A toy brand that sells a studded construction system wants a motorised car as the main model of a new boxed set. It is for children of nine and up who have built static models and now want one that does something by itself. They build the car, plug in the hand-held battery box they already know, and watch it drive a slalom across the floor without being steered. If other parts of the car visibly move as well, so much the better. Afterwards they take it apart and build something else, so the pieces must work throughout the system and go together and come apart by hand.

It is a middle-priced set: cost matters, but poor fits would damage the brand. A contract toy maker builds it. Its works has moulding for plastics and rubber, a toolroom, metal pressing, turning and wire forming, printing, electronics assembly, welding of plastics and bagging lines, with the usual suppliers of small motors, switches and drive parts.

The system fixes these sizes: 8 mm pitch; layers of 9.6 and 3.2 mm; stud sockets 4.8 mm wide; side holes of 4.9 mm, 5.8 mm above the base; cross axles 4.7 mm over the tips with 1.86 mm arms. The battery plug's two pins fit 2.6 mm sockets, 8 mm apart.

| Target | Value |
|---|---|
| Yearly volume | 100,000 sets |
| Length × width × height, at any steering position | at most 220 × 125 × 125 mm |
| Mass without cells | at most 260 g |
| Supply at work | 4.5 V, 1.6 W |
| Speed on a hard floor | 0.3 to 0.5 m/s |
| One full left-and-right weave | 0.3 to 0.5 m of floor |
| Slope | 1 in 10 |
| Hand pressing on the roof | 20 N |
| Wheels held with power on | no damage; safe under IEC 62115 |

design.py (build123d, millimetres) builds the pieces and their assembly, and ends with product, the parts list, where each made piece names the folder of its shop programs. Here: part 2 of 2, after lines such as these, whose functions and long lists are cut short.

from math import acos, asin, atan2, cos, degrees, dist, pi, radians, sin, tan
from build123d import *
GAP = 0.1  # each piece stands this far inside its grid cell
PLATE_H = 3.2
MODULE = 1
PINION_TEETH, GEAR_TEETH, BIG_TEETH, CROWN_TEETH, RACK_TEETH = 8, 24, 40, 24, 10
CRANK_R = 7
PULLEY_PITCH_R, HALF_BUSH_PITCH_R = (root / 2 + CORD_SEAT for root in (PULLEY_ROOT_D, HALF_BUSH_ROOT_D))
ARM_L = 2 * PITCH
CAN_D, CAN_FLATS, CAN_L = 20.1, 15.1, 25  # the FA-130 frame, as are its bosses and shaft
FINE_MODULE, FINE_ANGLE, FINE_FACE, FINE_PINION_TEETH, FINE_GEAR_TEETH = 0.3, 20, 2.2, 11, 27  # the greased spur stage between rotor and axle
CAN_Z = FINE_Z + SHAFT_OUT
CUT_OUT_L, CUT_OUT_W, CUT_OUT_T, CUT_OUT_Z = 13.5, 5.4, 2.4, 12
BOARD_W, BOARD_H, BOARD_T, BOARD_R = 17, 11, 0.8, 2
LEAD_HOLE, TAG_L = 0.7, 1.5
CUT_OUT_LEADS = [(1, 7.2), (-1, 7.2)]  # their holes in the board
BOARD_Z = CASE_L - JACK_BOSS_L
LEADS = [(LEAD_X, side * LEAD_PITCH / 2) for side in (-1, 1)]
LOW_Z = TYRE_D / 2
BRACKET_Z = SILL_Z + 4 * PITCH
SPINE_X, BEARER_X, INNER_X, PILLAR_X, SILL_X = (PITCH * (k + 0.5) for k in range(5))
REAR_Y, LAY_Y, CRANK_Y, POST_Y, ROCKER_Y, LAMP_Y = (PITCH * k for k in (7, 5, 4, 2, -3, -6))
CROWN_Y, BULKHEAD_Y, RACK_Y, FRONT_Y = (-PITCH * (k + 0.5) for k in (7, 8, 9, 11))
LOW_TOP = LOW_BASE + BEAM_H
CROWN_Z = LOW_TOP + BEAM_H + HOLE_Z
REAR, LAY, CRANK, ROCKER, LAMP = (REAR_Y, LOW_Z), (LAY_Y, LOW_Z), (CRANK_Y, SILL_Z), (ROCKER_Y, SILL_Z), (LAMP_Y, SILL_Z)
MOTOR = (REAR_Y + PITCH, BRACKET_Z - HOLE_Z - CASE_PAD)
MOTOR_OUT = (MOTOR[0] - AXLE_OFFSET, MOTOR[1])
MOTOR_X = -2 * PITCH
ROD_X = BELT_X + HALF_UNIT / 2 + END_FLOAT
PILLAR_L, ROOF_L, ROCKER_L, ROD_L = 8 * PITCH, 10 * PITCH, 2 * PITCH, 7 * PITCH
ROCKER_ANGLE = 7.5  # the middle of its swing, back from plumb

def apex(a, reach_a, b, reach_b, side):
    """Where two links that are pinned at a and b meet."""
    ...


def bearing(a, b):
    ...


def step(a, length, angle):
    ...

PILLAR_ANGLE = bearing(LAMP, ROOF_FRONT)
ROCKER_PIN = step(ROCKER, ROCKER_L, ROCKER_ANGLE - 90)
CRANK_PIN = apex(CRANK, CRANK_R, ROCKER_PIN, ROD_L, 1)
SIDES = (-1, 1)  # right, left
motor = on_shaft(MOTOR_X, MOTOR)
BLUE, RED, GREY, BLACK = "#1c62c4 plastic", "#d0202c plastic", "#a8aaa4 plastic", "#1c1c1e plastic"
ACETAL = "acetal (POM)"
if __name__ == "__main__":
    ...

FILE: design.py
    moulded = {
        ("ABS", BLUE): ["Beam 16", "Beam 14", "Beam 12", "Beam 8", "Beam 6", "Beam 4", "Plate 1x6"],
        ("ABS", RED): ["Bonnet", "Holed plate 2x8", "Holed plate 2x4"],
        ("ABS", GREY): ["Link plate 1x6", "Link plate 1x8", "Rack", "Pulley", "Hub", "Motor case", "Motor cap"],
        (ACETAL, BLACK): ["Axle 2", "Axle 4", "Axle 6", "Axle 8", "Axle 9", "Axle 12", "Axle 13", "Motor axle", "Pin"],
        (ACETAL, GREY): ["Grey pin", "Axle pin", "Link pin", "Gear 24", "Narrow gear", "Gear 40"],
        ("PA6", GREY): ["Bush", "Half bush", "Pinion", "Narrow pinion", "Crown gear", "Lamp", "Left steering arm", "Right steering arm"],
        ("rubber NR", "black rubber"): ["Tyre"],
    }
    MOTOR_NAME = "DC motor 130 size with short knurled shaft, 4.5 V 1.6 W, 3000 rpm at 2 mN m"
    pieces = {name: {"folder": name.lower().replace(" ", "_"), "material": material, "finish": finish} for (material, finish), names in moulded.items() for name in names}
    pieces |= {
        "Black half bush": pieces["Half bush"] | {"finish": BLACK},
        "Motor cap": pieces["Motor cap"] | {"set": True},
        "Socket": {"folder": "socket", "material": "brass C260", "finish": "brass"},
        "Motor board": {"folder": "motor_board", "material": "FR4", "finish": "green plastic"},
        "Motor can": {"bought": MOTOR_NAME, "material": "steel", "finish": "zinc steel", "grams": 13},
        "Motor rotor": {"bought": MOTOR_NAME, "material": "steel", "finish": "copper", "grams": 6},
        "Motor pinion": {"bought": "spur pinion module 0.3, 11 teeth, for a 2 mm shaft", "material": "brass", "finish": "brass", "grams": 0.1},
        "Thermal cut-out": {"bought": "thermal cut-out 70 C 2 A, bimetal, self-resetting", "material": "PBT-GF30", "finish": BLACK, "grams": 0.4},
        # Both belts are stretched by 12%, which gives 0.9 N in each strand, and bend round no less than 6.4 cord diameters.
        "Drive belt": {"bought": "round rubber belt 1.2 x 106, 70 Shore A", "material": "rubber EPDM", "finish": "black rubber", "grams": 0.14},
        "Steering belt": {"bought": "round rubber belt 1.2 x 95, 70 Shore A", "material": "rubber EPDM", "finish": "black rubber", "grams": 0.12},
    }

    def copies(piece, *numbers):
        return [f"{piece}-{n}" for n in numbers]

    def joined(how, base, *others):
        return [[other, base, how] for other in others]

    def stacked(*names):
        return [[upper, lower, "press"] for lower, upper in zip(names, names[1:])]

    def put(name, way=None, travel=12):
        return {"put": [name]} | ({"from": list(way), "travel": travel} if way else {})

    def hinge(name, at, axis, on="frame", **more):
        return {"name": name, "type": "hinge", "on": on, "moves": name, "at": list(at), "axis": list(axis), **more}

    def in_motor(x, y, z):
        return list((motor * Pos(x, y, z)).position)

    UP, DOWN, LEFT, RIGHT, BACK, AHEAD = (0, 0, 1), (0, 0, -1), (1, 0, 0), (-1, 0, 0), (0, 1, 0), (0, -1, 0)
    SCREEN_OUT, SCREEN_IN = ((0, *step((0, 0), 1, PILLAR_ANGLE + turn)) for turn in (90, -90))

    shafts = {  # each shaft with what is pushed on to it
        "rear axle": ["Axle 13-1", "Narrow gear-1", *copies("Half bush", 2, 3, 4, 5), *copies("Bush", 3, 4), *copies("Hub", 1, 2)],
        "lay shaft": ["Axle 6-1", "Pulley-1", "Half bush-1", "Narrow pinion-1"],
        "crank": ["Axle 8-2", "Pulley-2", *copies("Bush", 5, 6), "Black half bush-1"],
        "rocker": ["Axle 9-1", "Gear 40-1", "Bush-7", *copies("Half bush", 7, 8)],
        "lamp shaft": ["Axle 12-1", "Pinion-1", "Gear 24-1", *copies("Bush", 9, 10), *copies("Lamp", 1, 2)],
        "bracket axle": ["Axle 8-1", *copies("Bush", 1, 2)],
        "crown shaft": ["Axle 4-1", "Crown gear-1", *copies("Pinion", 2, 3)],  # two pinions, as the rack swings forward at each lock
        "right wheel": ["Axle pin-1", "Hub-3"],
        "left wheel": ["Axle pin-2", "Hub-4"],
        "motor axle": ["Motor axle-1", "Half bush-6"],
        "motor": ["Motor rotor-1", "Motor pinion-1"],
    }
    riders = {"rear axle": copies("Tyre", 1, 2), "crank": ["Link pin-1"], "rocker": ["Holed plate 2x4-7", "Bush-8", "Axle 2-1", "Half bush-9"], "right wheel": ["Tyre-3"], "left wheel": ["Tyre-4"]}
    bodies = {"frame": ["Beam 16-1"]} | {name: on + riders.get(name, []) for name, on in shafts.items()}
    bodies |= {"rod": ["Link plate 1x8-1"], "rack": ["Link plate 1x6-3", "Rack-1"]}
    bodies |= {"right steering": ["Right steering arm-1"], "left steering": ["Left steering arm-1"]}

    joins = [join for on in shafts.values() for join in joined("press", *on)]
    joins += [[f"Tyre-{n}", f"Hub-{n}", "press"] for n in range(1, 5)]  # stretched on, with a bead in the rim's groove
    joins += stacked("Bush-7", "Holed plate 2x4-7", "Bush-8", "Axle 2-1", "Half bush-9") + stacked("Link plate 1x6-3", "Rack-1")
    joins += [["Link pin-1", "Pulley-2", "snap"], ["Link pin-1", "Link plate 1x8-1", "snap"], ["Axle pin-1", "Right steering arm-1", "snap"], ["Axle pin-2", "Left steering arm-1", "snap"]]
    joins += stacked("Link plate 1x6-2", "Beam 6-4", "Beam 6-5", "Plate 1x6-1", "Plate 1x6-2", "Bonnet-1") + stacked(*copies("Beam 4", 1, 2, 3), "Bonnet-1")
    joins += stacked(*copies("Holed plate 2x4", 1, 2))
    joins += joined("snap", "Pin-13", "Beam 6-3", "Beam 8-4") + joined("snap", "Grey pin-1", "Beam 6-3", "Beam 14-2") + joined("snap", "Grey pin-2", "Beam 8-3", "Beam 8-4")
    joins += [["Motor can-1", "Motor case-1", "press"], ["Motor cap-1", "Motor case-1", "weld"], ["Thermal cut-out-1", "Motor can-1", "glue"]]  # an ultrasonic weld; heat-conducting silicone

    cage_steps, wheel_steps = [], []
    for n, side in zip((1, 2), SIDES):
        low_spine, sill = copies("Beam 16", n, n + 2)
        high_spine, rear_pillar, roof = f"Beam 14-{n}", *copies("Beam 12", n, n + 2)
        bearer, bracket, pillar = copies("Beam 8", n, n + 2, n + 4)
        inner_pillar, red_low, red_high = f"Beam 6-{n}", *copies("Holed plate 2x4", 2 * n + 1, 2 * n + 2)
        pins = copies("Pin", *range(n, 13, 2))
        pinned = [(roof, rear_pillar), (roof, pillar), (sill, rear_pillar), (pillar, inner_pillar), (pillar, inner_pillar), (low_spine, bearer)]
        joins += [join for name, pair in zip(pins, pinned) for join in joined("snap", name, *pair)]
        joins += joined("press", low_spine, *copies("Link plate 1x6", 1, 2), "Beam 4-1", "Holed plate 2x4-1", red_low)
        joins += stacked(bearer, red_low, red_high, high_spine) + stacked("Holed plate 2x4-2", high_spine) + stacked(rear_pillar, "Holed plate 2x8-1") + stacked("Motor case-1", bracket)
        joins += [join for beam_name in (pillar, inner_pillar) for join in joined("press", beam_name, *copies("Plate 1x6", n + 2, n + 4))]
        joins += [[f"Socket-{n}", "Motor board-1", "solder"], [f"Socket-{n}", "Motor cap-1", "press"]]
        out, inward = (side, 0, 0), (-side, 0, 0)
        cage_steps += [
            {"group": f"cage {n}", "steps": [put(roof), put(pins[0], inward), put(pins[1], inward), put(rear_pillar, inward), put(pillar, inward), put(pins[3], inward), put(pins[4], inward),
                                             put(inner_pillar, inward), put(pins[2], out), put(f"Plate 1x6-{n + 2}", SCREEN_OUT), put(f"Plate 1x6-{n + 4}", SCREEN_IN)]},
            put(f"@cage {n}", out, 60), put(f"Bush-{n + 8}", out, 28), put(sill, out, 24),
        ]
        wheel_steps += [put(f"Lamp-{n}", out), put(f"Bush-{n + 2}", out, 24), put(f"Half bush-{n + 3}", out, 16), put(f"Axle pin-{n}", out)]
        for k in (n, n + 2):
            wheel_steps += [{"group": f"wheel {k}", "steps": [put(f"Hub-{k}"), put(f"Tyre-{k}", out)]}, put(f"@wheel {k}", out, 15)]

    order = [
        put("Link plate 1x6-1"), put("Beam 16-1", UP), put("Beam 16-2", UP),
        put("Right steering arm-1", UP, 20), put("Left steering arm-1", UP, 20), put("Link plate 1x6-2", UP),
        put("Pin-11", RIGHT), put("Pin-12", LEFT), put("Beam 8-1", RIGHT), put("Beam 8-2", LEFT),
        *[put(name, UP) for name in copies("Holed plate 2x4", *range(1, 7)) + ["Beam 14-1", "Beam 14-2", "Beam 4-1"]],
        {"group": "tie rod", "steps": [put("Link plate 1x6-3"), put("Rack-1", UP)]},
        put("@tie rod", UP),
        {"group": "crown", "steps": [put("Axle 4-1"), put("Crown gear-1", BACK), put("Beam 4-2", AHEAD, 30), put("Pinion-2", AHEAD, 20), put("Pinion-3", AHEAD)]},
        put("@crown", UP, 25),
        *[put(name, UP) for name in ("Beam 4-3", "Beam 6-4", "Beam 6-5", "Plate 1x6-1", "Plate 1x6-2")],
        put("Axle 6-1", LEFT, 50), put("Narrow pinion-1", LEFT), put("Half bush-1", RIGHT, 16), put("Pulley-1", RIGHT),
        put("Axle 13-1", LEFT, 72), put("Narrow gear-1", LEFT, 40), put("Half bush-3", LEFT, 36), put("Half bush-2", RIGHT, 40),
        put("Grey pin-1", LEFT), put("Beam 6-3", LEFT), put("Pin-13", RIGHT),
        {"group": "motor cap", "steps": [put("Motor cap-1"), put("Socket-1", LEFT), put("Socket-2", LEFT), put("Motor board-1", RIGHT)]},
        # The four leads are soldered into the board before the can goes into the case; can and cap then go in one behind the other.
        {"group": "motor core", "steps": [{"put": ["Motor can-1", "Motor rotor-1"]}, put("Motor pinion-1", RIGHT), put("Thermal cut-out-1", UP)]},
        {"group": "motor", "steps": [put("Motor case-1"), put("Motor axle-1", LEFT, 48), put("@motor core", LEFT, 40), put("@motor cap", LEFT, 15), put("Half bush-6", RIGHT)]},
        {"group": "bracket", "steps": [put("Beam 8-4"), put("Grey pin-2", RIGHT), put("Beam 8-3", RIGHT), put("@motor", DOWN)]},
        put("@bracket", RIGHT, 75),  # with its axle drawn, the bracket swings up about Pin-13 and the motor pulls off
        put("Axle 8-1", LEFT, 45), put("Bush-1", RIGHT, 28), put("Bush-2", LEFT, 28),
        put("Axle 8-2", RIGHT, 36), put("Black half bush-1", RIGHT, 36), put("Bush-5", RIGHT, 20), put("Bush-6", LEFT, 20),
        {"group": "crank wheel", "steps": [put("Pulley-2"), put("Link pin-1", RIGHT)]}, put("@crank wheel", LEFT),
        # The steering belt goes on before the rod and the cage close it in; to change it, unsnap the rod and draw the rear axle to the right.
        {"put": ["Drive belt-1"], "in_place": "wound"}, {"put": ["Steering belt-1"], "in_place": "wound"},  # endless rings, stretched over their pulleys
        {"group": "rocker", "steps": [put("Holed plate 2x4-7"), put("Bush-7", RIGHT), put("Bush-8", RIGHT), put("Axle 2-1", LEFT, 16)]},
        put("Axle 9-1", RIGHT, 48), put("Gear 40-1", RIGHT, 32), put("Half bush-7", LEFT, 32), put("@rocker", LEFT, 28), put("Half bush-8", LEFT, 16),
        put("Link plate 1x8-1", LEFT), put("Half bush-9", LEFT),
        # The lamp shaft runs in the upper spines, and carries the front of the cage. Its gears slide into mesh with the wheels straight and the crank's pin at the bottom.
        put("Axle 12-1", LEFT, 60), put("Gear 24-1", LEFT, 44), put("Pinion-1", RIGHT, 44),
        *cage_steps,
        put("Holed plate 2x8-1", BACK), put("Bonnet-1", UP),
        *wheel_steps,
    ]

    # The crank swings the rocker between its two dead points; the gears turn that into the rack's travel.
    rocker_range = [bearing(ROCKER, apex(ROCKER, ROCKER_L, CRANK, ROD_L + way * CRANK_R, -1)) + 90 - ROCKER_ANGLE for way in (1, -1)]
    lamp_ratio = -BIG_TEETH / PINION_TEETH
    lamp_range = sorted(lamp_ratio * angle for angle in rocker_range)
    MEAN_SWING = 110  # of the pinion: the ratio at this angle holds within the backlash over the arms' whole arc
    steering_ratio = degrees(asin(radians(MEAN_SWING) * MODULE * PINION_TEETH / 2 / ARM_L)) / MEAN_SWING
    steering_range = [steering_ratio * angle for angle in lamp_range]
    motor_ratio = -FINE_GEAR_TEETH / FINE_PINION_TEETH
    reduction = -motor_ratio * PULLEY_PITCH_R / HALF_BUSH_PITCH_R * GEAR_TEETH / PINION_TEETH
    MOTOR_RPM, MOTOR_TORQUE = 3000, 0.002  # the drive belt then pulls with 1 N
    BELT_SLIP = 0.0034  # N m at the rotor: with the wheels held, the drive belt slips at 1.75 N, before the motor stalls at 0.005
    EFFICIENCY = 0.5  # belt, two pairs of gears, and the plain bearings under the belt's pull
    rated, peak = (torque * reduction * EFFICIENCY for torque in (MOTOR_TORQUE, BELT_SLIP))
    FRONT, TIE_Z = (FRONT_Y, LOW_Z), LOW_TOP + 1.5 * PLATE_H

    def lead(colour, *points):
        return {"d": LEAD_HOLE, "finish": colour, "through": [["frame", in_motor(*point), list(LEFT)] for point in points]}

    product = {
        "name": "Motorised building-kit car",
        "yearly": 100000,
        "pieces": pieces,
        "bodies": bodies,
        "joins": joins,
        "joints": [
            hinge("rear axle", (0, *REAR), LEFT),
            hinge("lay shaft", (0, *LAY), LEFT),
            hinge("motor axle", (MOTOR_X, *MOTOR_OUT), LEFT),
            hinge("motor", (0, *MOTOR), LEFT),
            hinge("crank", (0, *CRANK), LEFT),
            hinge("rod", (ROD_X + PLATE_H / 2, *CRANK_PIN), LEFT, on="crank"),
            hinge("rocker", (0, *ROCKER), LEFT, range=rocker_range),
            hinge("lamp shaft", (0, *LAMP), LEFT, range=lamp_range),
            hinge("crown shaft", (0, BULKHEAD_Y, CROWN_Z), BACK, range=lamp_range),
            hinge("right steering", (-INNER_X, *FRONT), UP, range=steering_range),
            hinge("left steering", (INNER_X, *FRONT), UP, range=steering_range),
            hinge("rack", (INNER_X, RACK_Y, TIE_Z), UP, on="left steering", range=sorted(-angle for angle in steering_range)),
            hinge("right wheel", (-PILLAR_X, *FRONT), LEFT, on="right steering"),
            hinge("left wheel", (PILLAR_X, *FRONT), LEFT, on="left steering"),
            hinge("bracket axle", (0, REAR_Y, BRACKET_Z), LEFT),  # the tie between bracket and cage is free to turn in its round holes
        ],
        "loops": [
            {"between": ["rod", "rocker"], "at": [ROD_X + PLATE_H / 2, *ROCKER_PIN], "axis": list(LEFT)},
            {"between": ["rack", "right steering"], "at": [-INNER_X, RACK_Y, TIE_Z], "axis": list(UP)},
        ],
        "couples": [
            {"follows": "lay shaft", "drive": "rear axle", "ratio": -GEAR_TEETH / PINION_TEETH, "between": ["Narrow pinion-1", "Narrow gear-1"]},
            {"follows": "motor axle", "drive": "lay shaft", "between": ["Half bush-6", "Pulley-1"], "belt": "Drive belt-1"},
            {"follows": "motor", "drive": "motor axle", "ratio": motor_ratio, "between": ["Motor pinion-1", "Motor axle-1"]},
            {"follows": "crank", "drive": "rear axle", "between": ["Pulley-2", "Half bush-3"], "belt": "Steering belt-1"},
            {"follows": "lamp shaft", "drive": "rocker", "ratio": lamp_ratio, "between": ["Pinion-1", "Gear 40-1"]},
            {"follows": "crown shaft", "drive": "lamp shaft", "ratio": GEAR_TEETH / CROWN_TEETH, "between": ["Crown gear-1", "Gear 24-1"]},
            {"follows": "left steering", "drive": "crown shaft", "ratio": steering_ratio, "between": ["Rack-1", "Pinion-2"]},
        ],
        "drives": [{"joint": "rear axle", "by": ["Motor can-1", "Motor rotor-1"], "rated": rated, "peak": peak, "speed": 6 * MOTOR_RPM / reduction, "brake": False}],
        "rolls": {"along": list(AHEAD), "wheels": [["rear axle", "Tyre-1"], ["rear axle", "Tyre-2"], ["right wheel", "Tyre-3"], ["left wheel", "Tyre-4"]], "driven_by": "rear axle"},
        # One rail: 4.5 V, 0.35 A at work and 0.75 A stalled, from three C cells in the hand-held battery box, whose forward-off-reverse switch drives and stops the car.
        # The box and its lead are left out; its two-pin plug goes into the sockets. Socket-2 feeds one brush through the board, the thermal cut-out's two white leads and the red lead;
        # the black lead returns to Socket-1. The cut-out lies on the can, which reaches 53 C at rated load, and opens at 70 C whether the belt slips (0.54 A) or the rotor stalls.
        # A 100 nF capacitor lies across the brushes. There is no brake, encoder, sensor or fan.
        "cables": [
            *[lead(colour, (*at, CAN_Z + CAN_L + TAG_L), (*at, BOARD_Z - BOARD_T)) for at, colour in zip(LEADS, ("black plastic", "red plastic"))],
            *[lead("white plastic", (x, (CAN_FLATS + CUT_OUT_T) / 2, CUT_OUT_Z + CUT_OUT_L), (x, (CAN_FLATS + CUT_OUT_T) / 2 - 2 * GAP, CAN_Z + CAN_L - 1), (x, y, BOARD_Z - BOARD_T)) for x, y in CUT_OUT_LEADS],
        ],
        "order": order,
        "show": [{"move": {"rear axle": 1150}, "seconds": 4, "steady": True}, {"move": {"rear axle": 570}, "seconds": 2, "steady": True}],
        "spec": {"grams": 230, "size": [112, 191, 110], "volts": 4.5, "watts": 1.6, "loads": [{"joint": "rear axle", "newton_metres": peak}]},
    }
